**Hand-over note: crop-spraying drone for a farm machinery rental firm**

The customer rents sprayers by the day to growers with small, steep or wet fields where a tractor cannot go. They want a battery-electric drone with four rotors and a 22-litre tank (22 kg of liquid). Hirers are often beginners. They land hard, catch things on the crop, and bring the machine back dirty. It is hosed down after every hire.

What they need:

- Spray at least 4 L/min at 3 bar through the 80-degree, size 015 fan tips they already stock.
- Hover with a full tank for at least 6 minutes on their own battery: 51.8 V, 22 Ah, 330 A, 8 kg, 230 × 160 × 92 mm. Hirers change it without tools.
- Lift at least 1.5 times the full take-off weight, for gusts.
- Pack into 950 × 1,000 × 600 mm on a van shelf, propellers included. One person does this without tools, and nothing comes loose that could be lost.
- Weigh no more than 32 kg with the battery and an empty tank.
- Stand a landing that puts the whole loaded weight on one foot.
- Let the rental yard replace a damaged arm end without taking the tank off.
- Follow programmed rows by satellite position, show the pilot the view ahead and sense obstacles.
- Stand crop chemicals, rain, dust and sun.

We expect to sell 400 a year. The customer will pay about 9,000 euro without the battery, so our works cost should stay near 5,000 euro. Tooling has to pay for itself within three years. Processes and suppliers are open.

## Design

## What the full tank asks of each rotor

I allow 28.5 kg with the battery, so take-off mass is 28.5 + 22 = 50.5 kg, or 495 N. Each rotor carries 124 N in hover. I size the arms for 212 N a rotor, which is 4 × 212 / 495 = 1.7 times the weight. The landing case is 495 N on one foot.

Hover time sets the propeller. Power for a given thrust falls as the diameter grows.

| Propeller | Loaded hover | Result |
|---|---|---|
| 24 inch | 7.8 × 24/33 = 5.7 min | misses 6 min |
| 33 inch (838 mm) | 7.8 min | chosen |

The 7.8 minutes come from 4 × 4.5 N m × 340 rad/s = 6.1 kW at the shafts. At an assumed 83% efficiency that is about 143 A, and I use 85% of the 22 Ah. With motors on a 1,500 mm diagonal, neighbouring discs clear each other by 222 mm.

## Getting 1,500 mm onto a van shelf

| Arms | At the brief's limit | Result |
|---|---|---|
| Fixed | 1,060 + 107 = 1,167 mm over the motors | too big |
| Unplugged | parts a hose and three lines at each arm, and leaves four loose arms | loses parts |
| Folding on upright pins | 826 × 905 × 526 mm, blades laid back | chosen |

All arms swing the same way round, by 135°. The arm that crosses the nose stops at 128° because it meets the tank.

A fold must not rattle in flight. Full thrust bends it with 212 N × 326 mm = 69 N m. A toggle latch would be quicker, but it pulls from one side only. I use a hand-turned sleeve, a union nut that pulls on a 45° cone of one half and an M52 × 3 thread on the other. Five turns free it, and it stays on the arm. If the pin gives no help, the bending puts at least 69 N m / 48 mm = 1.4 kN into the sleeve. A hand-tight sleeve clamps with only about 1 kN, so the faces may ease apart a little on the underside. The sleeve has to clamp harder, through a lever fixed to it, and wear there has to be tested. That movement can also work the sleeve loose, and the arm would then fold in flight, so a captive catch must keep the tightened sleeve from turning back. That need is missed. It has to be worked out how a catch holds the sleeve at whatever angle it comes tight, and still lets it slide back 42 mm. It will cost one more part and one more hand movement at each arm.

## Tank above, battery behind

A tank wholly under the frame would share the floor with the battery. On the 290 × 360 mm left over, 22 litres stand 211 mm deep, which leaves 72 mm to the ground and no place for pumps. So the tank sits on top, and a 172 mm wide sump hangs through the frame. The battery lies behind the sump and the pumps ahead of it.

The frame is two 2 mm decks, 42 mm apart. At an arm's outer standoffs the moment is 212 N × 522 mm = 111 N m, which the decks share as a 2.5 kN couple.

Carbon plate would be lighter, but it costs more, and aluminium keeps to the mass limit by estimate, at 28.5 of 32 kg. The same decks and arm tubes in steel would add about 4 kg and exceed it.

## Arms, legs and blades under load

- **Arm tube, 40 × 1.5 mm:** 212 N × 258 mm = 55 N m at the socket's mouth gives 33 MPa. At the 16 mm wire port the plain stress is 30 MPa, and roughly three times that at the hole's edge.
- **Inner arm, filled nylon:** 212 N × 400 mm = 85 N m on 3,650 mm³ gives 23 MPa where it enters the hinge.
- **Landing loop, 20 × 2 mm tube:** 495 N × 197 mm = 98 N m at the knee. On 464 mm³ that is about 210 MPa with no help from the other leg, against a yield of about 276 MPa. A harder landing bends the loop, which is bolted on and can be replaced.
- **Blade:** 0.105 kg × 0.167 m × (440 rad/s)² = 3.4 kN at 4,200 rpm. On 185 mm² of root that is 18 MPa from the pull alone.
- **Blade pin, 10 mm:** half of that pull on the 58 mm² of its tapped end gives 29 MPa in shear.

## Torque at the rotors, grip at the folds

| Axis | Needs | Has |
|---|---|---|
| Rotor, hover | 4.5 N m | 5.2 N m rated |
| Rotor, full thrust | 7.8 N m | 9 N m peak |
| Rotor bearing 6001 | 212 N of thrust | about 0.6 kN along the shaft, a quarter of its 2.4 kN static rating |
| Folded arm | stays put when carried | about 2.5 N m of pin friction, nearly 8 N at the motor, and a strap |

The rotors are driven directly, with no reducer.

With pin friction alone a jolt can swing a folded arm, and its motor can hit the carrier or trap fingers. So each arm tube carries a hook-and-loop strap, which is tied by hand round the arm's inner half. Its first turn is cinched on the tube, so it can't be lost. In flight the rest is wound round the tube, and the rotor's wash blows a loose end down, away from the blades.

## From sump to eight fan tips

A 015 tip passes 0.59 L/min at 3 bar, so 4 L/min needs seven. Two under each motor make eight and give 4.7 L/min. Two pumps of 3.5 L/min feed them. A cross boom would need folds of its own. Instead, a short rod under each motor carries a twin nozzle on a rubber joint that yields to the crop.

Liquid runs through a strainer, a shut-off cock and a flow meter to the pumps, then by 8 mm hose through the arms. Each fold has a clear 25 mm bore for the hose, two power wires and a signal lead. A rubber insert holds them in lanes.

## Pieces and processes at 400 a year

| Pieces | Material | Process | What it asks of the shape |
|---|---|---|---|
| Decks, hatch lid, trusses, hub plates, controller tray | 6061-T6 | laser; hub bores reamed | flat outlines |
| Pump plate | 5052-H32 | laser | flat outline |
| Camera hanger, radar yoke, battery tray, controller strap | 5052-H32 | laser, bent | inside radii that suit the sheet |
| Hinge halves | 7075-T6 | turned, milled | round bodies |
| Sleeves, clamps, motor bases, bell caps, lamp bases | 6061-T6 | turned or milled | few set-ups |
| Shafts, bearing spacers, blade pins | stainless 303 | turned | one main chucking |
| Arm tubes, drop rods, landing loops | 6061-T6 tube | sawn; loops bent in T4, then aged to T6 | stock diameters |
| Inner arms, bands, rod brackets, blades | PA6-GF30; for the blades, PA6 with 40% long carbon fibres | injection moulded | draft, ribs instead of thick lumps |
| Tank | HDPE, 3 mm | rotationally moulded | rounded edges, openings drilled later |
| Filler necks; caps | HDPE; PP | turned; moulded, then turned | threads cut on the lathe |
| Controller covers | A380 | die cast | drafted fins |
| Leg sockets; leg blocks | A356; 6063-T6 | investment cast; extruded | solid blank, bored afterwards; constant section |
| Feet; rod joints; cap gaskets | EPDM | moulded; sawn; die cut | plain round shapes |
| Lamp lenses; power case | PC; PC-ABS V0 | injection moulded | draft |
| Power and lamp boards | FR4 | etched, assembled | flat outlines |

Rotational moulding suits the tank because its tool is cheap, and one moulding gives body, sump and hand hole.

Bought parts include motor windings and magnets, bearings, speed controllers, pumps, valves, tips, plugs, flight electronics, camera and radar.

## Wiring that survives washing

The battery feeds a potted power board between the decks through a 150 A anti-spark plug, which is close to the 143 A of hover. On a low battery, at 46 V, hover draws 143 × 51.8 / 46 = 161 A, so a plug with a higher continuous rating must be chosen. Full thrust draws 4 × 77 = 308 A for seconds at 86% efficiency, but about 320 A at the 83% assumed for hover. That is the plug's whole peak of 320 A and close to the battery's 330 A, so it needs testing. A burnt plug drops the craft, and sensing the voltage alone can't prevent it. So each speed controller measures its current to 3% and reports it through its throttle plug, and the flight controller caps the sum at 305 A. 1.5 times the weight needs about 143 A × 1.5^1.5 = 263 A at 51.8 V, but 263 × 51.8 / 46 = 296 A when a low battery sags to 46 V, about 3.3 V a cell. The cap lets through between 305 / 1.03 = 296 A and 305 / 0.97 = 314 A. That is just enough for this thrust and, with under 3 A more for pumps and electronics, below the plug's peak. The upper deck is a closed roof over the electronics. The compass stands on a 150 mm mast at the tail, away from the battery leads.

## Building it and mending it

1. Fit the power box and electronics to the lower deck.
2. Build each arm on the bench, with its lines drawn through, and set it on the deck.
3. Fit the legs, trusses and upper deck.
4. Lower the tank in. Its six screws go in from below. Their 10 mm holes let the plastic grow 2 mm each way.
5. Add pumps, hoses and battery, and the propellers last.

To replace an arm end, pull its plugs, free its hose and drive out the hinge pin. With the battery out, a hatch behind the sump opens onto the power plugs.

## Check against the brief

| Target | Verdict |
|---|---|
| 22 litres | to be tested; about 23 to the brim by estimate |
| 4 L/min at 3 bar, stocked tips | met by rating: 4.7 |
| 6 min loaded hover | to be tested; 7.8 by estimate |
| Customer's battery, no tools | fit met: slides in from the side, 164 × 104 mm of room for its 160 × 92, two hook-and-loop straps; the customer must be asked whether its plug matches |
| 1.5 times the weight | to be tested, also on a low battery; 1.7 by calculation, but little over 1.5 there with the current capped |
| 950 × 1,000 × 600 mm, no tools, nothing loose | met: 826 × 905 × 526, sleeves and straps stay on the arms; whether one person can lift the 20.5 kg, battery out, is to be tried |
| 32 kg | 28.5 by estimate; to be weighed |
| Weight on one foot | about 210 MPa at the knee by calculation; to be tested |
| Arm end replaced, tank on | to be tested; the signal plugs lie 36 to 52 mm beyond the hatch's edge |
| Rows, view ahead, obstacles | to be tested |
| Washing, chemicals, weather | to be tested |
| 5,000 euro works cost, tooling in three years | not costed; aluminium instead of carbon and the rotationally moulded tank serve it; parts and tools must be priced, the tools over 3 × 400 = 1,200 craft |

Points still open, the blade until it has passed its spin test:

- The blade is the most stressed plastic part. In glass-filled nylon I estimate 61 MPa at the edge of its bore at full thrust, so its life needs testing. A thrown blade can kill, and the hub's plates and spacers leave the ring round the bore too little room to grow. So the blades are moulded in nylon with long carbon fibres, which is stronger when wet. It is also stiffer and grips the pressed-in bush harder, which adds stress at the bore, still to be worked out. Soaked blades must survive a lifetime's starts in a spin test above 4,200 rpm.
- A folded arm whose strap is left undone can still swing at a jolt and trap fingers. It needs a catch that engages by itself as the arm folds.
- The hand hole lies ahead of the empty balance point, so the craft hangs tail down. The hole has to move back, or the tail needs a second hold.
- Parked nozzles clear level ground by only about 37 mm and rely on their rubber joints. For rough ground the 110 mm drop rods must be shortened or the legs lengthened.
- The battery plug is the only hard isolator. Either a separate switch is added, or the customer agrees to the plug alone; I have yet to ask.

The model that follows has no sleeve catch, sleeve lever or stronger battery plug yet, and no craft may go out to a hirer until they are in and the blades have passed their spin test.

design.py (build123d, millimetres) builds the pieces and their assembly, and ends with product, the parts list, where each made piece names the folder of its shop programs. Its other words: bodies: what moves as one, the first standing still; joins: how the copies of a body hold; joints: a tree, each at 0 in the pose drawn; stops: copies that meet at the end of a range; couples: gears, screws, belts and cables; cables: drawn only; order: each copy with the way it comes from, and how far; show: about six seconds of the product at work; carries: the load of its use; yearly: how many are made in a year; spec: the ratings, loads, sizes and flows of such a product; drives: what moves each axis; tools: tool points with their payload; balances: it walks, flies, swims or balances. Part 1 of 4:

FILE: design.py
"""Four-rotor crop sprayer, 22 litres: folding arms, rotationally moulded tank, two pumps, eight fan nozzles."""
import functools
import math

from build123d import *


ARM_Z, BAY_H, DECK_T = 306, 42, 2
BAY_LOW, BAY_TOP = ARM_Z - BAY_H / 2, ARM_Z + BAY_H / 2
UNDER, DECK_TOP = BAY_LOW - DECK_T, BAY_TOP + DECK_T
NOSE_X, NOSE_Y, NOSE_R, WAIST_X = 100, 282, 50, 145  # the tail is like the nose
BAND_WALL, BAND_BOSS = 3.2, 12
BAND_POSTS = [(-132.5, 201.5), (-25, 274.5), (25, 274.5), (132.5, 201.5)]
MIDDLE_POSTS = [(x, -20) for x in (-42, 42)]  # behind the sump, they brace the upper deck, which the arms' lift compresses
TRUSS_L, TRUSS_T, TRUSS_X, TRUSS_BAR = 176, 3, 140, 5
TAB_L, TAB_Y, TAB_PLAY = 20, 55, 0.4
POST_D, POST_TAP, BAND_PLAY = 7, 12, (0.8, 0.3, 0.3, 0.8)  # the end bores of a band leave room for its shrinkage
HATCH_W, HATCH_L, HATCH_Y, LID_LAP = 140, 80, 90, (15, 7)  # in the lower deck: with the battery out, a hand reaches the plugs
LID_SCREWS = [(x, y) for x in (-78, 78) for y in (-28, 28)]
CLINCH_HOLE, CLINCH_H = 5.4, 2  # self-clinching nut M4

# Arms: x runs outward from the centre of the craft, z from the arm's axis.
ARM_ANGLES, ARM_SIDES = (-45, 45, 135, 225), [(1, -1), (1, 1), (-1, 1), (-1, -1)]
ROOT_W, ROOT_IN, ROOT_OUT, ROOT_WALL = 72, 168, 240, 3
ROOT_POSTS = [(x, y) for x in (182, 228) for y in (-24, 24)]
TUBE_D, TUBE_WALL, TUBE_END = 40, 1.5, 790
SOCKET_D, SOCKET_BORE, SOCKET_DEEP = 44, TUBE_D + 0.2, 40
SPLIT, INNER_L, OUTER_L = 424, 74, 68
SPIGOT_START, TUBE_START = SPLIT - INNER_L, SPLIT + OUTER_L - SOCKET_DEEP
INNER_BOLT, OUTER_BOLT = SPLIT - 67, SPLIT + 59  # short screws from each side back up the glue, and leave the cable way clear

FOLD, PIN_Y, PIN_D, PIN_L = 135, 17.5, 5, 22
PIN_SPRING, PIN_BORE = 0.02, 3  # a coiled spring pin closes down to its holes: the hinge has no play, and turns at about 2.5 N m
NOSE_FOLD, NOSE_PARK = 128, 20  # the arm that crosses the nose reaches the tank before its stop; its blades are parked so much further out
KNUCKLE_D, LUG_R, LUG_ROOT, LUG_ROOM, TONGUE_H = 48, 5.5, 3.2, 8.5, 12
SLOT_CUTTER, SLOT_PLAY = 40, 0.05
WAY_D, LIGHT_BORE, LIGHT_FROM = 25, 32, 14
RING_D, RING_L = 47, 18  # the raised ring at the outer socket's mouth
# The sleeve is a union nut: it pulls on a 45 degree cone of the inner half and screws onto the outer half, so that their end faces are clamped together
CONE_X, THREAD_D, THREAD_P, THREAD_START, THREAD_END = -12, 52, 3, 6, 21  # M52 x 3, greased
SLEEVE_D, SLEEVE_L, SLEEVE_LIP, SLEEVE_BORE, SLEEVE_THREAD, SLEEVE_TRAVEL = 57, 40, SOCKET_D + 0.2, 48.75, 16, 42
FLUTES, FLUTE_D, FLUTE_DEEP, FLUTE_L = 12, 12, 0.8, 32
LOCK_CORD, LOCK_Z, LOCK_W, LOCK_ROOT = 2, 3, 2.65, 47.5  # O-ring 44 x 2 in the sleeve's lip, squeezed 12%: it brakes the sleeve wherever this stands
# Each line has its lane (y, z) through the fold, where it bends round the pin at three diameters or more
HOSE_D, WIRE_D, SIGNAL_D, GUIDE_L = 8, 5, 3, 10
HOSE_LANE, WIRE_LANES, SIGNAL_LANE = (-7.5, -1), [(-3.5, 7), (2.5, 7)], (3, -7.5)

# Motor mount
MOTOR_R = 750
CLAMP_L, CLAMP_W, CLAMP_H, CLAMP_GAP, CLAMP_EAR, CLAMP_BEVEL = 80, 45, 24, 0.5, 10, 4
CLAMP_BOSS, CLAMP_ROOT = 11, 3.5
CLAMP_SCREWS = [(x, y) for x in (-27, 0, 27) for y in (-26.5, 26.5)]
DOWEL_X, DOWEL_Y, DOWEL_Z, DOWEL_D, DOWEL_L = -35.5, 23.5, 4.5, 4, 6  # a bright pin in each side of the clamp keeps it from turning on the tube
PIN_TIGHT = 0.03  # holes for pressed pins and bushes are reamed so much under size
HOSE_X, WIRE_R, PORT_D = 24, 592, 16
ARM_STRAP_X, ARM_STRAP_D = 495, TUBE_D + 12  # wound nearly four times round the tube; it ties the folded arm to its inner half

# Motor
BASE_D, BASE_FLOOR, BASE_RIM, RIM_WALL = 107, 6, 17, 1.5
HUB_D, HUB_H, SHOULDER_D, LIP_D = 36, 40, 40, 25
BEARING_BORE, BEARING_D, BEARING_W, BEARING_RING = 12, 28, 8, 17.1  # ball bearing 6001
BEARING_Z, BEARING_SEAT = (6, HUB_H - BEARING_W), BEARING_D - 0.02
SPACER_D, SPACER_L = 16, BEARING_Z[1] - BEARING_Z[0] - BEARING_W
DRAIN_D, DRAIN_R, DRAIN_ANGLES = 12, 40, (0, 66, 114, 180, 246, 294)
NOTCH_W = 16
RELIEF_Y, RELIEF_H = 45, 3  # a step under the base's rim clears the deck when the arm is folded
STATOR_D, STATOR_Z, STATOR_H, SLOTS, COIL_END = 94, 20, 18, 36, 3
BELL_D, BELL_BORE, BELL_Z, MAGNETS, MAGNET_T = 105, 100, 18.5, 42, 2.5
CAP_Z, CAP_WEB, CAP_TOP, CAP_SPIGOT = 43, 45, 48, 3
CAP_BOSS_D, CAP_BOSS_LOW, CAP_BOSS_TOP, CAP_NOSE = 42, HUB_H + 1, 50, 16
VENTS, VENT_W = 12, 10
SHAFT_HEAD, SHAFT_HEAD_H, SHAFT_TAP, SHAFT_TIGHT = 18, 3, 12, 0.04

# Propeller, 33 x 11 inches
PIVOT_X, HUB_END_R, HUB_WAIST_R, HUB_LOWER_T, HUB_UPPER_T, HUB_GAP = 31, 12, 21, 8, 4, 16
HUB_SCREWS = [(x, y) for x in (-9, 9) for y in (-12, 12)]
PIVOT_D, PIVOT_PLAY, PIVOT_TIGHT, PIVOT_HEAD, PIVOT_HEAD_H, PIVOT_TAP = 10, 0.06, 0.04, 14, 1.5, 11  # a plain pin in double shear
PIVOT_PROUD = 1  # the pin ends above the upper plate, so its screw never pulls a thick plate down on the blade
BUSH_D, BUSH_L, WASHER_D, WASHER_T, WAVE_GAP = 14, 12, 24, 1, 0.7
BLADE_EYE_D, BLADE_EYE_H, BLADE_CORE = 32, HUB_GAP - 2 * WASHER_T - WAVE_GAP, BUSH_D - 0.6
# Grooves in both faces leave the deep root as ribs on a web, which loop round the eye and mould without voids
BLADE_WEB, ROOT_GROOVE_W, ROOT_GROOVE_R, ROOT_GROOVE_END = 3.2, 1.6, 11.8, 66
ROOT_GROOVES = [(0, ROOT_GROOVE_R, 0.18), (8, 6, 0.34), (10, 0, 0.5), (8, -6, 0.66), (0, -ROOT_GROOVE_R, 0.82)]  # x and y of its start, and its share of the chord
BLADE_RISE, BLADE_RISE_L = 2, 150  # the blade climbs from its root, so that its own pull offsets the bending by its lift
BLADE_SWING, BLADE_PARKED = 105, 88  # the swing ends at the hub spacers
# From the pivot: x, leading edge, trailing edge, pitch angle, thickness, camber, and how far the section is an oval instead of an aerofoil.
# The root has 185 mm2 or more
BLADE_ROWS = [(1, 15.4, -15.4, 0, 12.6, 0, 1), (22, 14, -14.5, 4, 10.8, 0, 1), (55, 19, -33, 16, 5.6, 2, 0.3), (92, 26, -49, 18, 5.2, 3.6, 0),
              (150, 25, -44, 14, 4.7, 3.4, 0), (215, 21, -36, 11, 4.2, 2.8, 0), (280, 17, -28, 8, 3.6, 2.2, 0), (340, 12, -22, 7, 3, 1.6, 0),
              (376, 7, -18, 6, 2.4, 1, 0), (388, -2, -14, 6, 2, 0.4, 0)]
BLADE_LAND = 1
ROTOR_ANGLES = (33, -49, 45, -30)
ROTOR_HANDS = (-1, 1, -1, 1)  # +1 turns anticlockwise, seen from above

# Speed controller, x from the middle of its cover
ESC_R, ESC_L, ESC_W, ESC_H, ESC_WALL, ESC_BEVEL, TRAY_T = 633, 122, 44, 25, 2, 5, 4
TRAY_END = MOTOR_R - CLAMP_L / 2 - 2 - ESC_R
ESC_ROOF, ESC_SLOPE, FINS_FROM = 15, 15, -22  # the module is bonded under the roof, and the fins on it stand in the rotor's wash
GROOVES, GROOVE_PITCH, GROOVE_W, GROOVE_FLOOR = 6, 5.5, (3, 3.6), 17.5
ESC_SCREWS, ESC_BOSS, ESC_TAP = [(x, y) for x in (-52, 52) for y in (-13, 13)], 7, 7
TRAY_SCREWS = [(-46.5, y) for y in (-13, 13)]  # from the motor's axis
STRAP_X, STRAP_W, STRAP_T, STRAP_EAR, STRAP_SCREW = -54, 12, 1, 34, 29
LINER_T, STRAP_R = 2, TUBE_D / 2 + 1.3  # a foam liner in the strap, squeezed 35%
MODULE_X, MODULE_L, MODULE_W = 11, 68, 30

# Lamp, along its axis from the tube's end
LAMP_D, LAMP_PLUG, LAMP_FLANGE, LAMP_FACE, LAMP_SPIGOT, LAMP_RECESS, LAMP_HOLE = 42, 7, 2, 12, 37.6, 32, 5
SEAL_Z, SEAL_W, SEAL_ROOT, SEAL_BORE, SEAL_CORD = 9.5, 2, 35.4, 35, 1.5  # O-ring 35 x 1.5, squeezed 19% by the lens
LENS_SCREW_Z, LENS_SCREW_ANGLES, LAMP_TAP = 5.5, (-30, -150), 5.5
LENS_WALL, LENS_SKIRT, LENS_RIBS = 2, 13, 12
LAMP_BOARD_D, LAMP_BOARD_T, LAMP_SCREW, LAMP_SOCKET = 34, 1.6, 12, 12

# Drop rod and nozzles, z from the underside of the lower clamp
ROD_X = -8
ROD_SCREWS = [(x, y) for x in (-18, 18) for y in (-13.5, 13.5)]
BRACKET_L, BRACKET_W, BRACKET_LEG, BRACKET_T, BRACKET_H = 48, 38, 11, 3, 29
JOINT_D, JOINT_L, ROD_D, ROD_WALL, ROD_TOP, ROD_L = 20, 71, 14, 1, -42, 110
VALVE_Z, VALVE_H, VALVE_D, VALVE_PORT, VALVE_BOSS, VALVE_SCREW_Z = ROD_TOP - ROD_L + 10, 42, 18, 17, 30, -6
FORK_Z, FORK_ANGLE, FORK_L, NOZZLE_CAP_L = -22, 42, 19, 19
BRANCH_L = FORK_L + NOZZLE_CAP_L - 6

# Landing loops
LEG_D, LEG_WALL, LEG_BEND, LEG_SPLAY, LEG_RAKE, LEG_TUCK = 20, 2, 50, 32, 45, 22
LEG_X, LEG_Y, LEG_KNEE = 102, 220, 180
FOOT_D, FOOT_BORE, FOOT_L, FOOT_Y = 34, LEG_D - 1, 40, 215
LEG_H = (UNDER - FOOT_D / 2) / math.cos(math.radians(LEG_SPLAY))
LEG_TILT = math.degrees(math.acos(math.cos(math.radians(LEG_SPLAY)) * math.cos(math.radians(LEG_RAKE))))
LEG_SOCKET_D, LEG_SOCKET_L, LEG_STOP, LEG_BOLT, LEG_FLANGE_T = 27, 62, 20, 48, 6
LEG_SCREWS = [(-16, -17), (-16, 17), (8, -19), (8, 19)]
LEG_SEAT, LEG_SEAT_END = LEG_D + 0.2, LEG_STOP - 0.5
BLOCK_BOSS, BLOCK_WALL, BLOCK_TAP = 9, 3, 10

# Tank. Each row: y, floor height, floor's half width, then x and z of the widest line, lower shoulder, valley,
# upper shoulder, foot of the ridge and edge of the ridge, and last the height of the top.
TANK_WALL, TANK_FLOOR, TANK_EDGE, SEAM_W, SEAM_H = 3, DECK_TOP + 4, 5, 1.6, 0.3
TANK_ROWS = [
    (-301, 352, 30, 42, 372, 39, 384, 33, 390, 26, 392, 17, 393, 8, 394, 394),
    (-296, 340, 52, 72, 371, 67, 391, 56, 400, 42, 404, 27, 406, 12, 407, 407),
    (-283, 334, 78, 104, 372, 96, 396, 78, 407, 57, 412, 36, 417, 15, 421, 422),
    (-262, 333, 106, 134, 374, 123, 400, 98, 413, 68, 421, 41, 431, 16, 440, 442),
    (-232, 333, 132, 162, 377, 149, 405, 116, 420, 76, 433, 44, 452, 17, 467, 470),
    (-195, 333, 147, 178, 380, 164, 409, 126, 428, 80, 447, 44, 476, 17, 499, 502),
    (-155, 333, 149, 181, 380, 164, 411, 124, 433, 78, 457, 41, 492, 20, 521, 523),
    (-105, 333, 145, 173, 380, 155, 411, 114, 435, 75, 466, 39, 495, 20, 524, 526),
    (-45, 333, 143, 164, 378, 146, 408, 106, 437, 73, 473, 39, 493, 20, 519, 521),
    (25, 333, 143, 165, 374, 146, 404, 104, 438, 74, 474, 42, 488, 20, 501, 504),
    (95, 333, 143, 170, 371, 149, 402, 110, 436, 78, 468, 46, 478, 22, 483, 484),
    (155, 333, 134, 163, 369, 143, 399, 112, 431, 82, 455, 50, 462, 24, 464, 464),
    (200, 333, 110, 138, 369, 122, 398, 100, 425, 74, 441, 46, 446, 22, 447, 447),
    (226, 335, 78, 104, 370, 94, 396, 78, 417, 58, 428, 37, 432, 18, 433, 433),
    (238, 342, 52, 72, 372, 66, 393, 55, 408, 42, 415, 27, 418, 13, 419, 419),
    (243, 354, 30, 42, 374, 39, 388, 33, 397, 26, 401, 17, 403, 8, 404, 404),
]
SCOOPS = [((157, -257, 366), (84, 34, 38), 43), ((186, -55, 366), (78, 32, 36), 97)]  # centre, half axes, heading
GRIP_Y, GRIP_Z, GRIP_L, GRIP_H, GRIP_FLARE, GRIP_BAR = -66, 464, 110, 35, 16, 48
SUMP_W, SUMP_FRONT, SUMP_FLOOR, SUMP_R, SUMP_EDGE, SUMP_PLAY, SUMP_FLARE = 172, -205, 116, 26, 8, 6, 3
SUMP_REAR = -34
WELL_Y, WELL_LOW, WELL_D, WELL_FOOT = -125, 98, 130, 50
FILLER_AT, FILLER_TILT, FILLER_X, FILLER_PAD, FILLER_TAPER = (0, 160, 476), -15, 30, 64, 30
NECK_HOLE, NECK_BORE, NECK_FLANGE, NECK_FLANGE_T, NECK_THREAD, NECK_P, NECK_RELIEF, NECK_H = 40, 35, 54, 3, 46, 2, 7, 19  # M46 x 2
CAP_D, CAP_H, CAP_WALL, CAP_RIBS = 52, 20, 3, 10
GASKET_D, GASKET_T, GASKET_SET, GASKET_SEAT, GASKET_GRIP = 44.2, 2, 1.6, 1.5, 0.6
BOSS_D, BOSS_FLANGE, BOSS_T, BOSS_L = 14, 24, TANK_FLOOR - DECK_TOP, 12
OUTLET_D, OUTLET_FLANGE, OUTLET_THREAD, STRAINER_D, STRAINER_H = 32, 42, 27, 24, 18  # M27 x 1.5
TANK_SCREWS = [(-42, -242), (42, -242), (-124, 30), (124, 30), (-62, 207), (62, 207)]
TANK_HOLE, TANK_ACCESS, TANK_WASHER_T = 10, 19, 3  # the tank may grow 2 each way under thick washers; the key comes through the lower deck
BED_L, BED_W, BEDS = 150, 12, [(-98, -105), (98, -105), (-80, 105), (80, 105)]  # rubber strips under the floor
LEVEL_Z = 135

# Pumps and sensors on the nose; the plate's x and z
PLATE_Y, PLATE_T, PLATE_X, PLATE_TOP, PLATE_LOW, PLATE_TIP = SUMP_FRONT - BOSS_T, 3, 102, 228, 166, 148
PLATE_FRONT = PLATE_Y - PLATE_T
PLATE_SCREWS = [(-28, 226), (28, 226), (-18, 170), (18, 170)]
PUMP_X, PUMP_Z, PUMP_W, PUMP_DEEP, PUMP_H, PUMP_MOTOR_D, PUMP_MOTOR_H = 78, 194, 46, 50, 60, 48, 34
PUMP_SCREWS = [(x, z) for x in (-17, 17) for z in (-21, 17)]  # black, through the pump from the front
HEAD_SCREWS = [(-19, 26), (19, 26), (-17, 7), (17, 7), (-18, -12), (0, -11), (18, -12)]
PORT_Z, INLET_THREAD, PRESSURE_THREAD = -4, 12, 10
SUCTION_D, COCK_Z, COCK_L, COCK_D, COCK_PLUG, COCK_BORE = 12, 144, 46, 17, 13, 8
METER_Z, METER_D, METER_L, METER_PORTS, METER_SCREW = 222, 26, 54, (16, 42), 8
RADAR_W, RADAR_H, RADAR_T, RADAR_Y, RADAR_Z, RADAR_SCREW = 66, 62, 24, -282, 181, 12
YOKE_T, YOKE_H = 2, 40
CAMERA_W, CAMERA_H, CAMERA_T, CAMERA_Y, CAMERA_Z, CAMERA_LAMP, CAMERA_SCREW = 100, 36, 32, -262, 255, 35, 15
HANGER_W, HANGER_T, HANGER_L, HANGER_H, HANGER_SCREW = 50, 3, 28, 38, (18, 20)
TEE_X, TEE_Y, TEE_Z, SUCTION_Z = 114, -80, 200, 126
LEAD_X, LEAD_Y, LEAD_HOLE = 98, -6, 22
HOSE_YS, HOSE_HOLE = (TEE_Y, -32), 16  # where the hoses to a front and a rear arm climb through the deck
MAIN_HOLE, STATUS_GLAND = 32, (-38, 213)

# Battery
BATTERY_L, BATTERY_W, BATTERY_H, BATTERY_R, BATTERY_Y, BATTERY_Z = 230, 160, 92, 5, 98, 173
SHELF_T, SHELF_L, SHELF_W, SHELF_LIP, SHELF_SLOT = 2, 238, 204, 14, (56, 12)
SHELF_SLOTS = [(x, y) for x in (-70, 0, 70) for y in range(-60, 61, 24)]
HANG_D = 10
STOP_W, STOP_RELIEF = 140, 2  # a lip at the far end stops the battery
CUSHION_T, CUSHION_X = 2, (-105, -35, 35, 105)
HANG_POSTS = [(x, y) for x in (-110, 110) for y in (-87, 87)]
BELT_W, BELT_T, BELT_Z = 25, 1.5, 208
BELT_SLOT, BELT_SLOTS = (BELT_W + 5, 3), [(0, s * (BATTERY_W / 2 + 1)) for s in (-1, 1)]

# Avionics between the decks
# The power board lies in an upturned case, its parts inside. Its leads are soldered on the bench, and resin seals their side.
BOARD_L, BOARD_W, BOARD_T, BOARD_R, BOARD_Y = 96, 70, 2, 4, 168
CASE_LIFT, CASE_H, CASE_WALL, CASE_PLAY, CASE_LEDGE, CASE_LUG, CASE_LUG_T, RESIN_T = 22, 19.5, 2, 0.3, 1.8, 9, 3, 4
CASE_SCREWS = [(x, y) for x in (-56, 56) for y in (-19, 19)]
BOARD_SUNK = RESIN_T + 0.5
CASE_Z = BAY_LOW + CASE_LIFT
BOARD_Z = CASE_Z + BOARD_SUNK
MAIN_PITCH, POWER_PITCH, SMALL_PITCH = 15, 11, 4  # between the two poles of a lead
MAIN_LAND, POWER_LAND, SMALL_LAND, SOLDER_H = 11, 7.5, 2.2, 1.3
MAIN_PAD, ARM_PADS = (0, 26), [(11.5, -22), (34.5, -22), (-34.5, -22), (-11.5, -22)]
PUMP_PADS, MODULE_PAD, CAMERA_PAD = [(-42, -6), (42, -6)], (42, 6), (-42, 6)
ARM_PLUG_Y, ARM_PLUG_Z, ARM_PLUG_L, SMALL_PLUG_Y, SMALL_PLUG_Z, SMALL_PLUG_L, SMALL_PLUG_X = 106, 293, 40, 100, 318, 36, (66, 79)
CONTROLLER_AT, CONTROLLER_SIZE, MODULE_AT, BUS_AT, RADIO_AT, RADIO_SIZE = (0, 6), (72.6, 44.6, 22.8), (66, 10), (-66, 10), (0, 243), (56, 40, 20)
PAD_T, THROTTLE_PLUG_L, THROTTLE_SOCKET, THROTTLE_Y = 3, 14, 5, 8
# The aerials hang below the frame's screening, and the compass stands behind the tank and far from the battery leads
AERIALS, AERIAL_L, AERIAL_STUD = [(x, RADIO_AT[1] + 6) for x in (-54, 54)], 150, 8
MAST_AT, MAST_D, MAST_BORE, MAST_H, MAST_FOOT_T, MAST_SCREWS = (0, 258), 10, 6, 150, 4, [(-14, 0), (14, 0)]

# The battery plug and the status lamp hang on their leads. LEAD_SLOPE is the slanted plane in which the leads lie.
LEAD_SLOPE = Plane((-143, 0, 240), x_dir=(-1, 0, -1), z_dir=(1, 0, -1))
PLUG_AT, PLUG_L, PLUG_POLE, LEAD_D, LOOP_END, STATUS_AT = (58, BATTERY_Y - 8), 50, 5, 7, 110, (-166, 205, 118)

CLEAR = {2.5: 2.9, 3: 3.4, 4: 4.5, 6: 6.6}  # clearance holes, ISO 273 medium
PITCH = {2.5: 0.45, 3: 0.5, 4: 0.7, 5: 0.8, 6: 1}
DRILL_POINT = 0.3  # height of a drill's point, in diameters
UP, DOWN = Vector(0, 0, 1), Vector(0, 0, -1)
LOW = (Align.CENTER, Align.CENTER, Align.MIN)
HIGH = (Align.CENTER, Align.CENTER, Align.MAX)
DRAFT = math.tan(math.radians(1))


# ---------------------------------------------------------------- shared sketches and features
def facing(point, way, x_way=None):
    """The place at point whose z runs along way."""
    return Location(Plane(point, x_dir=x_way, z_dir=way))


def half_section(points, axis="Z"):
    """Half the section of a turned piece, from (place along the axis, diameter)."""
    corners = [(d / 2, 0, s) if axis == "Z" else (s, d / 2, 0) for s, d in points]
    return Face(Wire.make_polygon(corners))


def pegs(places, d, length, mode=Mode.SUBTRACT):
    """Round holes or pegs that run from each place along its z."""
    add([Solid.make_cylinder(d / 2, length, Plane(place)) for place in places], mode=mode)


def holes(points, d, low, high):
    pegs([Pos(x, y, low) for x, y in points], d, high - low)


def blind_threads(places, d, depth):
    """Tapped so deep along each place's z, and drilled three pitches further."""
    core, drilled = d - PITCH[d], depth + 3 * PITCH[d]
    hole = Solid.revolve(half_section([(0, 0), (0, d), (depth, d), (depth, core), (drilled, core), (drilled + DRILL_POINT * core, 0)]), 360, Axis.Z)
    add([place * hole for place in places], mode=Mode.SUBTRACT)


def cones(points, low, high, d_low, d_high, mode=Mode.ADD):
    """Drafted bosses and cored holes along z."""
    add([Solid.make_cone(d_low / 2, d_high / 2, high - low, Plane((x, y, low))) for x, y in points], mode=mode)


def eased(rows, count):
    """Rows at even steps, on curves that pass through the given ones and never overshoot them."""
    steps = [math.hypot(b[0] - a[0], max(abs(v - u) for u, v in zip(a[1:], b[1:]))) for a, b in zip(rows, rows[1:])]
    rates = [[(v - u) / h for u, v in zip(a, b)] for a, b, h in zip(rows, rows[1:], steps)]
    slopes = [rates[0], *([2 * p * q / (p + q) if p * q > 0 else 0 for p, q in zip(a, b)] for a, b in zip(rates, rates[1:])), rates[-1]]
    out = []
    for i in range(count):
        s, k = i * sum(steps) / (count - 1), 0
        while k < len(steps) - 1 and s > steps[k]:
            s, k = s - steps[k], k + 1
        t, h = s / steps[k], steps[k]
        out.append([(1 + 2 * t) * (1 - t) ** 2 * a + t * (1 - t) ** 2 * h * p + t * t * (3 - 2 * t) * b + t * t * (t - 1) * h * q
                    for a, b, p, q in zip(rows[k], rows[k + 1], slopes[k], slopes[k + 1])])
    return out


def spun(point, angle):
    return tuple(Vector(*point).rotate(Axis.Z, angle))[:2]


def leg_flange_place(sx, sy):
    """A leg socket's flange under the deck, its x along the leg as seen from above."""
    heading = math.atan2(sy * math.tan(math.radians(LEG_RAKE)), sx * math.sin(math.radians(LEG_SPLAY)))
    return Location((sx * LEG_X, sy * LEG_Y, UNDER), (0, 0, math.degrees(heading)))


CORNERS = [(1, -1), (1, 1), (-1, -1), (-1, 1)]
LEG_FLANGES = [leg_flange_place(*corner) for corner in CORNERS]
RIM_POSTS = [spun(p, a) for a in ARM_ANGLES for p in ROOT_POSTS] + [spun(p, a) for a in (0, 180) for p in BAND_POSTS]
FRAME_POSTS = RIM_POSTS + MIDDLE_POSTS
LEG_HOLES = [tuple((flange * Pos(*p)).position)[:2] for flange in LEG_FLANGES for p in LEG_SCREWS]
HANG_HOLES = [(x, BATTERY_Y + y) for x, y in HANG_POSTS]
CASE_HOLES = [(x, BOARD_Y + y) for x, y in CASE_SCREWS]
LID_HOLES = [(x, HATCH_Y + y) for x, y in LID_SCREWS]
MAST_HOLES = [(MAST_AT[0] + x, MAST_AT[1] + y) for x, y in MAST_SCREWS]
MAIN_AT = (MAIN_PAD[0], BOARD_Y + MAIN_PAD[1])
HANGER_SCREWS = [(s * HANGER_SCREW[0], HANGER_SCREW[1]) for s in (-1, 1)]
HANGER_HOLES = [(x, CAMERA_Y + y) for x, y in HANGER_SCREWS]
POSTS = FRAME_POSTS + HANGER_HOLES
LEAD_HOLES = [(x, LEAD_Y) for x in (-LEAD_X, LEAD_X)]
HOSE_HOLES = [(x, y) for x in (-TEE_X, TEE_X) for y in HOSE_YS]
ROOT_CORNER = spun((ROOT_OUT, ROOT_W / 2), 45)


# ---------------------------------------------------------------- centre frame
def deck_outline():
    quarter = [(WAIST_X, WAIST_X - ROOT_W / math.sqrt(2)), ROOT_CORNER[::-1], ROOT_CORNER, (NOSE_X, NOSE_Y)]
    half = quarter + [(-x, y) for x, y in quarter[::-1]]
    with BuildSketch() as outline:
        Polygon(*half, *[(-x, -y) for x, y in half], align=None)
        fillet([v for v in outline.vertices() if abs(abs(v.Y) - NOSE_Y) < 0.01], NOSE_R)
        fillet([v for v in outline.vertices() if abs(abs(v.X) - WAIST_X) < 0.01], 10)
        fillet([v for v in outline.vertices() if abs(abs(v.X) - ROOT_CORNER[1]) < 0.01], 3)
    return outline.sketch


def deck_sketch():
    """What both decks share: the opening for the sump, the screws of standoffs and leg blocks, slots for the trusses."""
    with BuildSketch() as deck:
        add(deck_outline())
        with Locations((0, (SUMP_FRONT + SUMP_REAR) / 2)):
            RectangleRounded(SUMP_W + SUMP_PLAY, SUMP_REAR - SUMP_FRONT + 2 * SUMP_PLAY, SUMP_R, mode=Mode.SUBTRACT)
        with Locations(POSTS + LEG_HOLES):
            Circle(CLEAR[4] / 2, mode=Mode.SUBTRACT)
        with GridLocations(2 * TRUSS_X, 2 * TAB_Y, 2, 2):
            Rectangle(TRUSS_T + TAB_PLAY, TAB_L + TAB_PLAY, mode=Mode.SUBTRACT)
    return deck.sketch


def make_lower_deck():
    with BuildPart() as deck:
        extrude(deck_sketch(), DECK_T)
        holes(HANG_HOLES, CLEAR[4], 0, DECK_T)
        with BuildSketch():
            with Locations((0, HATCH_Y)):
                RectangleRounded(HATCH_W, HATCH_L, 15)
        extrude(amount=DECK_T, mode=Mode.SUBTRACT)
        for points, d in ((LID_HOLES, CLINCH_HOLE), (CASE_HOLES, CLEAR[3]), (TANK_SCREWS, TANK_ACCESS), (LEAD_HOLES, LEAD_HOLE), (HOSE_HOLES, HOSE_HOLE),
                          ([MAIN_AT], MAIN_HOLE), ([STATUS_GLAND], 12.5), (AERIALS, AERIAL_STUD + 0.5)):
            holes(points, d, 0, DECK_T)
    return deck.part


def make_upper_deck():
    """A shut roof over the avionics: each of its holes is covered by a washer or by the mast's foot."""
    with BuildPart() as deck:
        extrude(deck_sketch(), DECK_T)
        holes(TANK_SCREWS, TANK_HOLE, 0, DECK_T)
        holes(MAST_HOLES, CLINCH_HOLE, 0, DECK_T)
        holes([MAST_AT], MAST_D, 0, DECK_T)
    return deck.part


def make_hatch_lid():
    with BuildPart() as lid:
        with BuildSketch():
            RectangleRounded(HATCH_W + 2 * LID_LAP[0], HATCH_L + 2 * LID_LAP[1], 10)
        extrude(amount=DECK_T)
        holes(LID_SCREWS, CLEAR[4], 0, DECK_T)
    return lid.part


def band_sketch():
    outline = deck_outline()
    with BuildSketch() as band:
        add(outline)
        offset(amount=-BAND_WALL, kind=Kind.INTERSECTION, mode=Mode.SUBTRACT)
        side = ROOT_W / math.sqrt(2) + 0.4
        Polygon((0, side), (NOSE_Y, NOSE_Y + side), (-NOSE_Y, NOSE_Y + side), align=None, mode=Mode.INTERSECT)
        with Locations(BAND_POSTS):
            Circle(BAND_BOSS / 2)
        fillet([v for v in band.vertices() if min(abs(math.dist((v.X, v.Y), p) - BAND_BOSS / 2) for p in BAND_POSTS) < 0.01
                and len([e for e in band.edges() if e.geom_type == GeomType.LINE and e.distance_to(v) < 0.01])], 1.5)
    return band.sketch


def make_frame_band():
    """Wall of the nose and of the tail; the standoffs pass through its bosses."""
    with BuildPart() as band:
        extrude(band_sketch(), BAY_H / 2, dir=UP, taper=1)
        for post, play in zip(BAND_POSTS, BAND_PLAY):
            cones([post], 0, BAY_H / 2, POST_D + play, POST_D + play + 0.4, Mode.SUBTRACT)
        mirror(about=Plane.XY)
    return band.part


def make_side_truss():
    with BuildPart() as truss:
        with BuildSketch():
            Rectangle(TRUSS_L, BAY_H)
            with GridLocations(2 * TAB_Y, 0, 2, 1):
                Rectangle(TAB_L, BAY_H + 2 * DECK_T)
            with BuildSketch(mode=Mode.SUBTRACT) as windows:
                long, high = TRUSS_L - 3 * TRUSS_BAR, BAY_H - 2 * TRUSS_BAR
                Rectangle(long, high)
                for way in (-1, 1):
                    Rectangle(2 * TRUSS_L, TRUSS_BAR, rotation=way * math.degrees(math.atan2(high, long)), mode=Mode.SUBTRACT)
                fillet(windows.vertices(), 1.5)
        extrude(amount=TRUSS_T)
    return truss.part


def ring_of_arcs(x, quarter):
    """A closed outline across x from one quarter's points: top middle, then ends and middles of three arcs in turn."""
    half = quarter + [(y, -z) for y, z in quarter[-2::-1]]
    points = [Vector(x, y, z) for y, z in half + [(-y, z) for y, z in half[-2:0:-1]]]
    edges = []
    for k in range(0, len(points), 2):
        a, b, c = points[k - 1], points[k], points[k + 1]
        edges.append(Edge.make_line(a, c) if (b - a).cross(c - a).length < 1e-6 else Edge.make_three_point_arc(a, b, c))
    return Wire(edges)


def box_section(x, wide, high, corner, crown=150):
    """Flat above and below, with crowned sides for draft."""
    z = high / 2 - corner
    lean = math.asin(z / (crown - corner))
    y = wide / 2 - crown + (crown - corner) * math.cos(lean)
    arc = [(y + corner * math.cos(a), z + corner * math.sin(a)) for a in (math.pi / 2, math.pi / 4 + lean / 2, lean)]
    return ring_of_arcs(x, [(0, high / 2), *arc, (wide / 2, 0)])


def round_section(x, d):
    return ring_of_arcs(x, [(d / 2 * math.cos(math.radians(a)), d / 2 * math.sin(math.radians(a))) for a in (90, 70, 45, 20, 0)])


def inner_arm_body():
    return Solid.make_loft([box_section(ROOT_IN, ROOT_W, BAY_H, 7), box_section(ROOT_OUT, ROOT_W, BAY_H, 7),
                            round_section(SPIGOT_START, TUBE_D), round_section(SPIGOT_START + SOCKET_DEEP, TUBE_D)], ruled=True)


def inner_arm_room(past=0):
    """The cable way, drafted for a slide that leaves toward the centre of the craft."""
    start, end = ROOT_IN - past, SPIGOT_START + SOCKET_DEEP + past
    wall = lambda x: 2 * (ROOT_WALL + (x - ROOT_IN) * DRAFT * 0.6)
    return Solid.make_loft([*(box_section(x, ROOT_W - wall(x), BAY_H - wall(x), 4) for x in (start, ROOT_OUT)),
                            *(round_section(x, BAY_H - wall(x)) for x in (SPIGOT_START, end))], ruled=True)


def make_inner_arm():
    with BuildPart() as arm:
        add(inner_arm_body())
        add(inner_arm_room(1), mode=Mode.SUBTRACT)
        holes(ROOT_POSTS, POST_D + 0.1, -BAY_H, BAY_H)
        pegs([facing((INNER_BOLT, -TUBE_D, 0), (0, 1, 0))], 4, 2 * TUBE_D)
    return arm.part


# ---------------------------------------------------------------- fold; x from the split
on_cone = lambda d: (CONE_X - (KNUCKLE_D - d) / 2, d)
INNER_OUTSIDE = [(-INNER_L, SOCKET_D - 2), (1 - INNER_L, SOCKET_D), on_cone(SOCKET_D), on_cone(KNUCKLE_D), (LUG_R, KNUCKLE_D)]
OUTER_KNUCKLE = [(-LUG_R, KNUCKLE_D), (THREAD_START, KNUCKLE_D), (THREAD_START + (THREAD_D - KNUCKLE_D) / 2, THREAD_D), (THREAD_END, THREAD_D)]
OUTER_RING = [(OUTER_L - RING_L, RING_D), (OUTER_L - 0.5, RING_D), (OUTER_L, RING_D - 1)]
OUTER_OUTSIDE = OUTER_KNUCKLE + [(THREAD_END, SOCKET_D), (OUTER_L - RING_L, SOCKET_D)] + OUTER_RING
SLOT_WAY = Vector(0, 1, 0).rotate(Axis.Z, -(180 - FOLD / 2) / 2)  # out of the corner that carries the inner half's lugs
SLOT_CENTRE = Vector(0, PIN_Y, 0) + SLOT_WAY * (SLOT_CUTTER / 2 - LUG_ROOM)


def hinge_bore(length):
    """From the socket's mouth to the split."""
    floor = length - SOCKET_DEEP
    return [(length, SOCKET_BORE + 1), (length - 0.5, SOCKET_BORE), (floor, SOCKET_BORE), (floor, LIGHT_BORE),
            (LIGHT_FROM + 3, LIGHT_BORE), (LIGHT_FROM, WAY_D), (-LUG_R, WAY_D)]


def knuckle_plan(way):
    """Seen along the pin: the split face, the lug, and the flat that stops the fold. way: the side on which the half lies."""
    reach = 2 * INNER_L
    with BuildSketch() as plan:
        Polygon((0, -THREAD_D), (0, PIN_Y), (way * reach, PIN_Y + reach / math.tan(math.radians(FOLD / 2))), (way * reach, -THREAD_D), align=None)
        with Locations((0, PIN_Y)):
            Circle(LUG_R)
        fillet([v for v in plan.vertices() if abs(math.dist((v.X, v.Y), (0, PIN_Y)) - LUG_R) < 0.01 and way * v.X > -0.01], LUG_ROOT)
    return plan.sketch


def cut_knuckle(way, lug_h):
    extrude(knuckle_plan(way), THREAD_D, both=True, mode=Mode.INTERSECT)
    holes([(0, PIN_Y)], 2 * LUG_ROOM, lug_h / 2, THREAD_D)
    holes([(0, PIN_Y)], 2 * LUG_ROOM, -THREAD_D, -lug_h / 2)


def make_inner_hinge():
    with BuildPart() as half:
        revolve(half_section(INNER_OUTSIDE + [(-x, d) for x, d in hinge_bore(INNER_L)[::-1]], "X"), Axis.X)
        cut_knuckle(-1, PIN_L)
        holes([(SLOT_CENTRE.X, SLOT_CENTRE.Y)], SLOT_CUTTER, -TONGUE_H / 2 - SLOT_PLAY, TONGUE_H / 2 + SLOT_PLAY)
        holes([(0, PIN_Y)], PIN_D, -PIN_L, PIN_L)
        pegs([facing((INNER_BOLT - SPLIT, -TUBE_D, 0), (0, 1, 0))], 4.2, 2 * TUBE_D)
    return half.part


def make_outer_hinge():
    with BuildPart() as half:
        revolve(half_section(OUTER_OUTSIDE + hinge_bore(OUTER_L), "X"), Axis.X)
        cut_knuckle(1, TONGUE_H)
        holes([(0, PIN_Y)], PIN_D, -PIN_L, PIN_L)
        pegs([facing((OUTER_BOLT - SPLIT, -TUBE_D, 0), (0, 1, 0))], 4, 2 * TUBE_D)
    return half.part


SLEEVE_OUTSIDE = [(0, SLEEVE_D - 2), (1, SLEEVE_D), (SLEEVE_L - 0.5, SLEEVE_D), (SLEEVE_L, SLEEVE_D - 1)]
SLEEVE_CONE = [(x + SLEEVE_L / 2, d) for x, d in (on_cone(SLEEVE_BORE), on_cone(SLEEVE_LIP))]
SLEEVE_MOUTH = [(SLEEVE_L, THREAD_D), (SLEEVE_L - SLEEVE_THREAD, THREAD_D), (SLEEVE_L - SLEEVE_THREAD, SLEEVE_BORE)]
LOCK_GROOVE = [(LOCK_Z + s * LOCK_W / 2, d) for s, d in ((1, SLEEVE_LIP), (1, LOCK_ROOT), (-1, LOCK_ROOT), (-1, SLEEVE_LIP))]
SLEEVE_INSIDE = SLEEVE_MOUTH + SLEEVE_CONE + LOCK_GROOVE + [(0, SLEEVE_LIP)]
FLUTE_R = SLEEVE_D / 2 - FLUTE_DEEP + FLUTE_D / 2


def make_lock_sleeve():
    with BuildPart() as sleeve:
        revolve(half_section(SLEEVE_OUTSIDE + SLEEVE_INSIDE), Axis.Z)
        with PolarLocations(FLUTE_R, FLUTES):
            Cylinder(FLUTE_D / 2, FLUTE_L, align=LOW, mode=Mode.SUBTRACT)
    return sleeve.part


# ---------------------------------------------------------------- outer arm
DOWELS = [facing((DOWEL_X, s * DOWEL_Y, DOWEL_Z), (0, -s, 0)) for s in (-1, 1)]


def make_arm_tube():
    with BuildPart() as tube:
        bore = TUBE_D - 2 * TUBE_WALL
        revolve(half_section([(TUBE_START, bore), (TUBE_START, TUBE_D), (TUBE_END, TUBE_D), (TUBE_END, bore)], "X"), Axis.X)
        pegs([facing((OUTER_BOLT, -TUBE_D, 0), (0, 1, 0))], 4.2, 2 * TUBE_D)
        holes([(WIRE_R, 0)], PORT_D, 0, TUBE_D)
        holes([(MOTOR_R + HOSE_X, 0)], PORT_D, -TUBE_D, 0)
        pegs([Pos(MOTOR_R, 0, 0) * place for place in DOWELS], DOWEL_D + 0.1, TUBE_D / 2)
    return tube.part


def clamp_plan():
    with BuildSketch() as plan:
        RectangleRounded(CLAMP_L, CLAMP_W, 2)
        with Locations(CLAMP_SCREWS):
            Circle(CLAMP_BOSS / 2)
        fillet([v for v in plan.vertices() if abs(abs(v.Y) - CLAMP_W / 2) < 0.01 and abs(v.X) < CLAMP_L / 2 - 3], CLAMP_ROOT)
    return plan.sketch


def cut_tube_seat():
    pegs([facing((-CLAMP_L, 0, 0), (1, 0, 0))], TUBE_D, 2 * CLAMP_L)
    holes(CLAMP_SCREWS, CLEAR[4], -CLAMP_H, CLAMP_H)


def make_upper_clamp():
    with BuildPart() as clamp:
        extrude(Pos(0, 0, CLAMP_GAP) * clamp_plan(), CLAMP_H - CLAMP_GAP, dir=UP)
        cut_tube_seat()
        pegs([place * Pos(0, 0, -1) for place in DOWELS], DOWEL_D - PIN_TIGHT, TUBE_D / 2)
    return clamp.part


def make_lower_clamp():
    with BuildPart() as clamp:
        with BuildSketch(Plane.XY.offset(-CLAMP_H)):
            RectangleRounded(CLAMP_L, CLAMP_W, 2)
        extrude(amount=CLAMP_H - CLAMP_EAR)
        with BuildSketch(Plane.YZ) as section:
            with Locations((0, -CLAMP_H)):
                Rectangle(CLAMP_W, CLAMP_H, align=(Align.CENTER, Align.MIN))
            chamfer(section.vertices().group_by(Axis.Y)[0], CLAMP_BEVEL)
        extrude(amount=CLAMP_L, both=True, mode=Mode.INTERSECT)
        extrude(Pos(0, 0, -CLAMP_EAR) * clamp_plan(), CLAMP_EAR - CLAMP_GAP, dir=UP)
        cut_tube_seat()
        holes([(HOSE_X, 0)], PORT_D, -CLAMP_H, 0)
        holes([(ROD_X + x, y) for x, y in ROD_SCREWS], 3, -CLAMP_H, 0)
    return clamp.part


# ---------------------------------------------------------------- motor; z from the underside of its base
BASE_TOP = [(HUB_H, HUB_D - 1), (HUB_H - 0.5, HUB_D), (STATOR_Z, HUB_D), (STATOR_Z, SHOULDER_D), (BASE_FLOOR, SHOULDER_D),
            (BASE_FLOOR, BASE_D - 2 * RIM_WALL), (BASE_RIM, BASE_D - 2 * RIM_WALL), (BASE_RIM, BASE_D), (1, BASE_D), (0, BASE_D - 2)]
LOWER_SEAT = [(0, BEARING_D + 1), (0.5, BEARING_SEAT), (BEARING_Z[0] + BEARING_W, BEARING_SEAT), (BEARING_Z[0] + BEARING_W, LIP_D)]
UPPER_SEAT = [(HUB_H, BEARING_D + 1), (HUB_H - 0.5, BEARING_SEAT), (BEARING_Z[1], BEARING_SEAT), (BEARING_Z[1], LIP_D)]
DRAINS = [spun((DRAIN_R, 0), a) for a in DRAIN_ANGLES]


def make_motor_base():
    with BuildPart() as base:
        revolve(half_section(BASE_TOP + LOWER_SEAT + UPPER_SEAT[::-1]), Axis.Z)
        holes(DRAINS, DRAIN_D, 0, BASE_FLOOR)
        holes(CLAMP_SCREWS, 4, 0, BASE_FLOOR)
        holes(TRAY_SCREWS, 3, 0, BASE_FLOOR)
        with Locations((-BASE_D / 2, 0, BASE_FLOOR)):
            Box(10, NOTCH_W, BASE_RIM, align=LOW, mode=Mode.SUBTRACT)  # the phase wires enter here
        with Locations((0, RELIEF_Y, 0)):
            Box(BASE_D, BASE_D, RELIEF_H, align=(Align.CENTER, Align.MIN, Align.MIN), mode=Mode.SUBTRACT)
    return base.part


CAP_UPPER = [(CAP_BOSS_TOP, CAP_BOSS_D), (CAP_TOP, CAP_BOSS_D), (CAP_TOP, BELL_D - 2), (CAP_TOP - 1, BELL_D), (CAP_Z, BELL_D)]
SPIGOT_D, SPIGOT_BORE = BELL_BORE - 0.1, BELL_BORE - 4


def make_bell_cap():
    with BuildPart() as cap:
        under = [(CAP_Z, SPIGOT_D), (CAP_Z - CAP_SPIGOT, SPIGOT_D), (CAP_Z - CAP_SPIGOT, SPIGOT_BORE), (CAP_WEB, SPIGOT_BORE),
                 (CAP_WEB, CAP_BOSS_D), (CAP_BOSS_LOW, CAP_BOSS_D), (CAP_BOSS_LOW, CAP_NOSE), (HUB_H, CAP_NOSE)]
        revolve(half_section(CAP_UPPER + under + [(HUB_H, BEARING_BORE), (CAP_BOSS_TOP, BEARING_BORE)]), Axis.Z)
        with Locations((0, 0, CAP_WEB)):
            with PolarLocations(BELL_BORE / 2, VENTS):
                Box(12, VENT_W, 10, align=HIGH, mode=Mode.SUBTRACT)
        holes(HUB_SCREWS, 4, HUB_H, CAP_BOSS_TOP)
    return cap.part


SHAFT_LOW, SHAFT_TOP = BEARING_Z[0] + 0.2, CAP_BOSS_TOP + SHAFT_HEAD_H
SHAFT_OUTSIDE = [(SHAFT_LOW, BEARING_BORE - 1), (SHAFT_LOW + 0.5, BEARING_BORE), (HUB_H, BEARING_BORE), (HUB_H + 0.5, BEARING_BORE + SHAFT_TIGHT),
                 (CAP_BOSS_TOP, BEARING_BORE + SHAFT_TIGHT), (CAP_BOSS_TOP, SHAFT_HEAD - 0.05), (SHAFT_TOP - 0.5, SHAFT_HEAD - 0.05), (SHAFT_TOP, SHAFT_HEAD - 1)]


def make_motor_shaft():
    """Its head takes the thrust from the bell and centres the propeller."""
    with BuildPart() as shaft:
        tap, drill = SHAFT_LOW + SHAFT_TAP, SHAFT_LOW + SHAFT_TAP + 3
        revolve(half_section(SHAFT_OUTSIDE + [(SHAFT_TOP, 0), (drill + 0.8, 0), (drill, 4.2), (tap, 4.2), (tap, 5), (SHAFT_LOW, 5)]), Axis.Z)
    return shaft.part


def make_bearing_spacer():
    """Between the inner rings, so that the shaft screw's force passes the balls by."""
    return make_tube(SPACER_D, BEARING_BORE + 0.1, SPACER_L)


# ---------------------------------------------------------------- propeller
PIVOTS = [(PIVOT_X, 0), (-PIVOT_X, 0)]


def hub_plan():
    with BuildSketch() as plan:
        Circle(HUB_WAIST_R)
        SlotCenterToCenter(2 * PIVOT_X, 2 * HUB_END_R)
        fillet([v for v in plan.vertices() if abs(abs(v.Y) - HUB_END_R) < 0.01 and abs(v.X) < HUB_WAIST_R], 10)
    return plan.sketch


def make_lower_hub():
    with BuildPart() as plate:
        extrude(hub_plan(), HUB_LOWER_T)
        holes([(0, 0)], SHAFT_HEAD, 0, HUB_LOWER_T)
        holes(HUB_SCREWS, CLEAR[4], 0, HUB_LOWER_T)
        holes(PIVOTS, PIVOT_D, 0, HUB_LOWER_T)
    return plate.part


def make_upper_hub():
    with BuildPart() as plate:
        extrude(hub_plan(), HUB_UPPER_T)
        holes([(0, 0)], 14, 0, HUB_UPPER_T)
        holes(HUB_SCREWS, CLEAR[4], 0, HUB_UPPER_T)
        holes(PIVOTS, PIVOT_D, 0, HUB_UPPER_T)
    return plate.part


PIVOT_L, PIVOT_SHANK = HUB_LOWER_T + HUB_GAP + HUB_UPPER_T + PIVOT_PROUD, PIVOT_D - PIVOT_PLAY
PIVOT_OUTSIDE = [(PIVOT_L, PIVOT_SHANK - 0.6), (PIVOT_L - 0.3, PIVOT_SHANK), (HUB_LOWER_T, PIVOT_SHANK), (HUB_LOWER_T - 0.5, PIVOT_D + PIVOT_TIGHT),
                 (0, PIVOT_D + PIVOT_TIGHT), (0, PIVOT_HEAD), (-PIVOT_HEAD_H, PIVOT_HEAD)]


def make_blade_pin():
    """Pressed into the lower hub plate. The screw is tightened on its end, so it neither carries the blade nor squeezes it."""
    with BuildPart() as pin:
        revolve(half_section([(PIVOT_L, 0), *PIVOT_OUTSIDE, (-PIVOT_HEAD_H, 0)]), Axis.Z)
        blind_threads([facing((0, 0, PIVOT_L), DOWN)], 5, PIVOT_TAP)
    return pin.part


BLADE_STATIONS = eased(BLADE_ROWS, 28)


def mean_line(row, s):
    """The point at the share s of the chord, from the leading edge."""
    x, lead, trail, pitch, _, camber = row[:6]
    y = lead + (trail - lead) * s
    rise = BLADE_RISE * math.sin(math.pi / 2 * min(x / BLADE_RISE_L, 1))
    return Vector(x, y, rise + y * math.tan(math.radians(pitch)) + 4 * camber * s * (1 - s))


def blade_section(row):
    """A cambered aerofoil, or an oval at the root, with a small land at each edge, where the mould parts."""
    chord, aerofoil, oval = (0, 0.06, 0.16, 0.32, 0.5, 0.75, 0.92, 1), (0, 0.5, 0.85, 1, 0.92, 0.55, 0.18, 0), (0, 0.45, 0.8, 0.97, 1, 0.92, 0.53, 0)
    fullness = [a + (b - a) * row[6] for a, b in zip(aerofoil, oval)]
    skins = []
    for side in (UP, DOWN):
        points = [mean_line(row, s) + side * (BLADE_LAND + f * (row[4] - BLADE_LAND)) / 2 for s, f in zip(chord, fullness)]
        skins.append(Edge.make_spline(points, parameters=list(chord)))
    upper, lower = skins
    return Wire([upper, Edge.make_line(upper @ 1, lower @ 1), lower.reversed(), Edge.make_line(lower @ 0, upper @ 0)])


def groove_section(x, y, floor, side, lean=0):
    mouth, half = floor + side * BLADE_EYE_H / 2, ROOT_GROOVE_W / 2
    return Wire.make_polygon([(x, y - half, floor), (x, y + half, floor), (x - lean, y + half + 0.2, mouth), (x - lean, y - half - 0.2, mouth)])


def root_groove(start, y, share, side):
    """Its floor follows the twist, and runs out where the blade has grown thin. side: 1 in the upper face."""
    sections = [groove_section(start, y, side * BLADE_WEB / 2, side, 0.2 if start else 0)]
    for point in (mean_line(row, share) for row in BLADE_STATIONS[1:] if row[0] < ROOT_GROOVE_END + 10):
        web = BLADE_EYE_H / 2 if point.X > ROOT_GROOVE_END else BLADE_WEB
        sections.append(groove_section(point.X, point.Y, point.Z + side * web / 2, side))
    return Solid.make_loft(sections, ruled=True)

def blade_moulding():
    """The melt enters behind the eye, so that its weld line lies along the load."""
    with BuildPart() as blade:
        top = BLADE_EYE_H / 2
        eye = [(0, BLADE_CORE), (top, BLADE_CORE + 0.2), (top, BLADE_EYE_D - 0.3), (0, BLADE_EYE_D)]
        add(Solid.make_loft([blade_section(row) for row in BLADE_STATIONS]))
        holes([(0, 0)], BUSH_D + 2, -BLADE_EYE_H, BLADE_EYE_H)
        revolve(half_section(eye + [(-z, d) for z, d in eye[-2:0:-1]]), Axis.Z)
        for side in (-1, 1):
            revolve(Face(groove_section(0, ROOT_GROOVE_R, side * BLADE_WEB / 2, side)), Axis.Z, 180, mode=Mode.SUBTRACT)
            add([root_groove(*groove, side) for groove in ROOT_GROOVES], mode=Mode.SUBTRACT)
    return blade.part


def make_blade_ccw():
    with BuildPart() as blade:
        add(blade_moulding())
        holes([(0, 0)], BUSH_D - PIN_TIGHT, -BLADE_EYE_H, BLADE_EYE_H)
    return blade.part


def make_blade_cw():
    with BuildPart() as blade:
        add(mirror(make_blade_ccw(), Plane.XZ, mode=Mode.PRIVATE))
    return blade.part


# ---------------------------------------------------------------- speed controller and lamp
STRAP_HOLES = [(STRAP_X, y) for y in (-STRAP_SCREW, STRAP_SCREW)]


def make_controller_tray():
    with BuildPart() as tray:
        with BuildSketch() as plan:
            with Locations((-ESC_L / 2, 0)):
                Rectangle(ESC_L / 2 + TRAY_END, ESC_W, align=(Align.MIN, Align.CENTER))
                Rectangle(ESC_L + 2 * STRAP_X, 2 * STRAP_EAR, align=(Align.MIN, Align.CENTER))
            fillet(plan.vertices(), 3)
            with Locations((WIRE_R - ESC_R + 3, 0)):
                SlotOverall(24, PORT_D, mode=Mode.SUBTRACT)
        extrude(amount=TRAY_T)
        holes([(MOTOR_R - ESC_R + x, y) for x, y in TRAY_SCREWS] + ESC_SCREWS, CLEAR[3], 0, TRAY_T)
        holes(STRAP_HOLES, 3, 0, TRAY_T)
    return tray.part


def cover_loft(*levels):
    """Each level: z, inner end, outer end, width, corner radius."""
    sections = []
    for z, start, end, wide, corner in levels:
        plan = Wire.make_rect(end - start, wide)
        sections.append(Pos((start + end) / 2, 0, z) * plan.fillet_2d(corner, plan.vertices()))
    return Solid.make_loft(sections, ruled=True)


def cover_body():
    """Smooth sides, a slope toward the motor, and fins between grooves that run along the roof."""
    a, side = ESC_L / 2, GROOVE_FLOOR - 0.5
    with BuildPart() as body:
        add(cover_loft((0, -a, a, ESC_W, 4), (side, 0.5 - a, a - 0.5, ESC_W - 1, 4), (ESC_H, ESC_BEVEL - a, a - ESC_SLOPE, ESC_W - 2 * ESC_BEVEL, 4)))
        for k in range(GROOVES):
            groove = cover_loft((GROOVE_FLOOR, FINS_FROM + 0.4, ESC_L, GROOVE_W[0], 1), (ESC_H, FINS_FROM, ESC_L, GROOVE_W[1], 1))
            add(Pos(0, (k - (GROOVES - 1) / 2) * GROOVE_PITCH, 0) * groove, mode=Mode.SUBTRACT)
        with BuildSketch(Plane.XY.offset(ESC_H)):
            with Locations((FINS_FROM - 17, 0)):
                RectangleRounded(28, 22, 3)
        extrude(amount=0.8, taper=20)  # pad for the rating plate
    return body.part


def cover_casting():
    a, wide = ESC_L / 2 - ESC_WALL, ESC_W - 2 * ESC_WALL
    with BuildPart() as cover:
        add(cover_body())
        add(cover_loft((0, -a, a, wide, 2), (ESC_ROOF, 0.8 - a, a - 0.8, wide - 1.6, 2)), mode=Mode.SUBTRACT)
        add(cover_loft((ESC_ROOF, 1.5 - a, FINS_FROM - 3, wide - 3, 2), (ESC_H - 2.5, 5 - a, FINS_FROM - 3.5, wide - 9, 2)), mode=Mode.SUBTRACT)
        cones(ESC_SCREWS, 0, GROOVE_FLOOR - 1, ESC_BOSS - 0.5, ESC_BOSS + 0.5)
        cones([(x, y) for x, y in ESC_SCREWS if x < 0], GROOVE_FLOOR - 1, ESC_H - 1.5, ESC_BOSS + 0.5, ESC_BOSS + 0.9)
        with BuildSketch(Plane.YZ.offset(ESC_L / 2)):
            Polygon((-NOTCH_W / 2, 0), (NOTCH_W / 2, 0), (NOTCH_W / 2 - 1, 12), (1 - NOTCH_W / 2, 12), align=None)
        extrude(amount=-2 * ESC_WALL, mode=Mode.SUBTRACT)
    return cover.part


def make_controller_cover():
    """The speed controller's heat sink: 45 W in a loaded hover warm it by about 25 K."""
    with BuildPart() as cover:
        add(cover_casting())
        blind_threads([Pos(x, y, 0) for x, y in ESC_SCREWS], 3, ESC_TAP)
    return cover.part


def make_controller_strap():
    """A U round the tube, with an ear on each side under the tray."""
    r, top, t = STRAP_R, TUBE_D / 2, STRAP_T
    with BuildPart() as strap:
        with BuildSketch(Plane.YZ):
            with BuildLine():
                CenterArc((0, 0), r, 270, 90)
                FilletPolyline((r, 0), (r, top), (STRAP_EAR, top), radius=2 * t)
                Line((STRAP_EAR, top), (STRAP_EAR, top - t))
                FilletPolyline((STRAP_EAR, top - t), (r + t, top - t), (r + t, 0), radius=t)
                CenterArc((0, 0), r + t, 270, 90)
                Line((0, -r - t), (0, -r))
            make_face()
            mirror(about=Plane.YZ)
        extrude(amount=STRAP_W / 2, both=True)
        holes([(0, y) for _, y in STRAP_HOLES], CLEAR[3], 0, r)
    return strap.part


PLUG_D = TUBE_D - 2 * TUBE_WALL - 0.2
LAMP_HOLES = [(-LAMP_SCREW, 0), (LAMP_SCREW, 0)]
LAMP_BACK = [(-LAMP_PLUG, PLUG_D - 1), (0.5 - LAMP_PLUG, PLUG_D), (0, PLUG_D), (0, LAMP_D)]
LAMP_FRONT = [(LAMP_FLANGE, LAMP_D), (LAMP_FLANGE, LAMP_SPIGOT), (LAMP_FACE - 0.5, LAMP_SPIGOT), (LAMP_FACE, LAMP_SPIGOT - 1)]
SEAL_GROOVE = [(SEAL_Z + s * SEAL_W / 2, d) for s, d in ((-1, LAMP_SPIGOT), (-1, SEAL_ROOT), (1, SEAL_ROOT), (1, LAMP_SPIGOT))]


def lens_screws(r, z, way):
    """Their places at the radius r; way: 1 if z points outward."""
    return [facing((*spun((r, 0), angle), z), (*spun((way, 0), angle), 0)) for angle in LENS_SCREW_ANGLES]
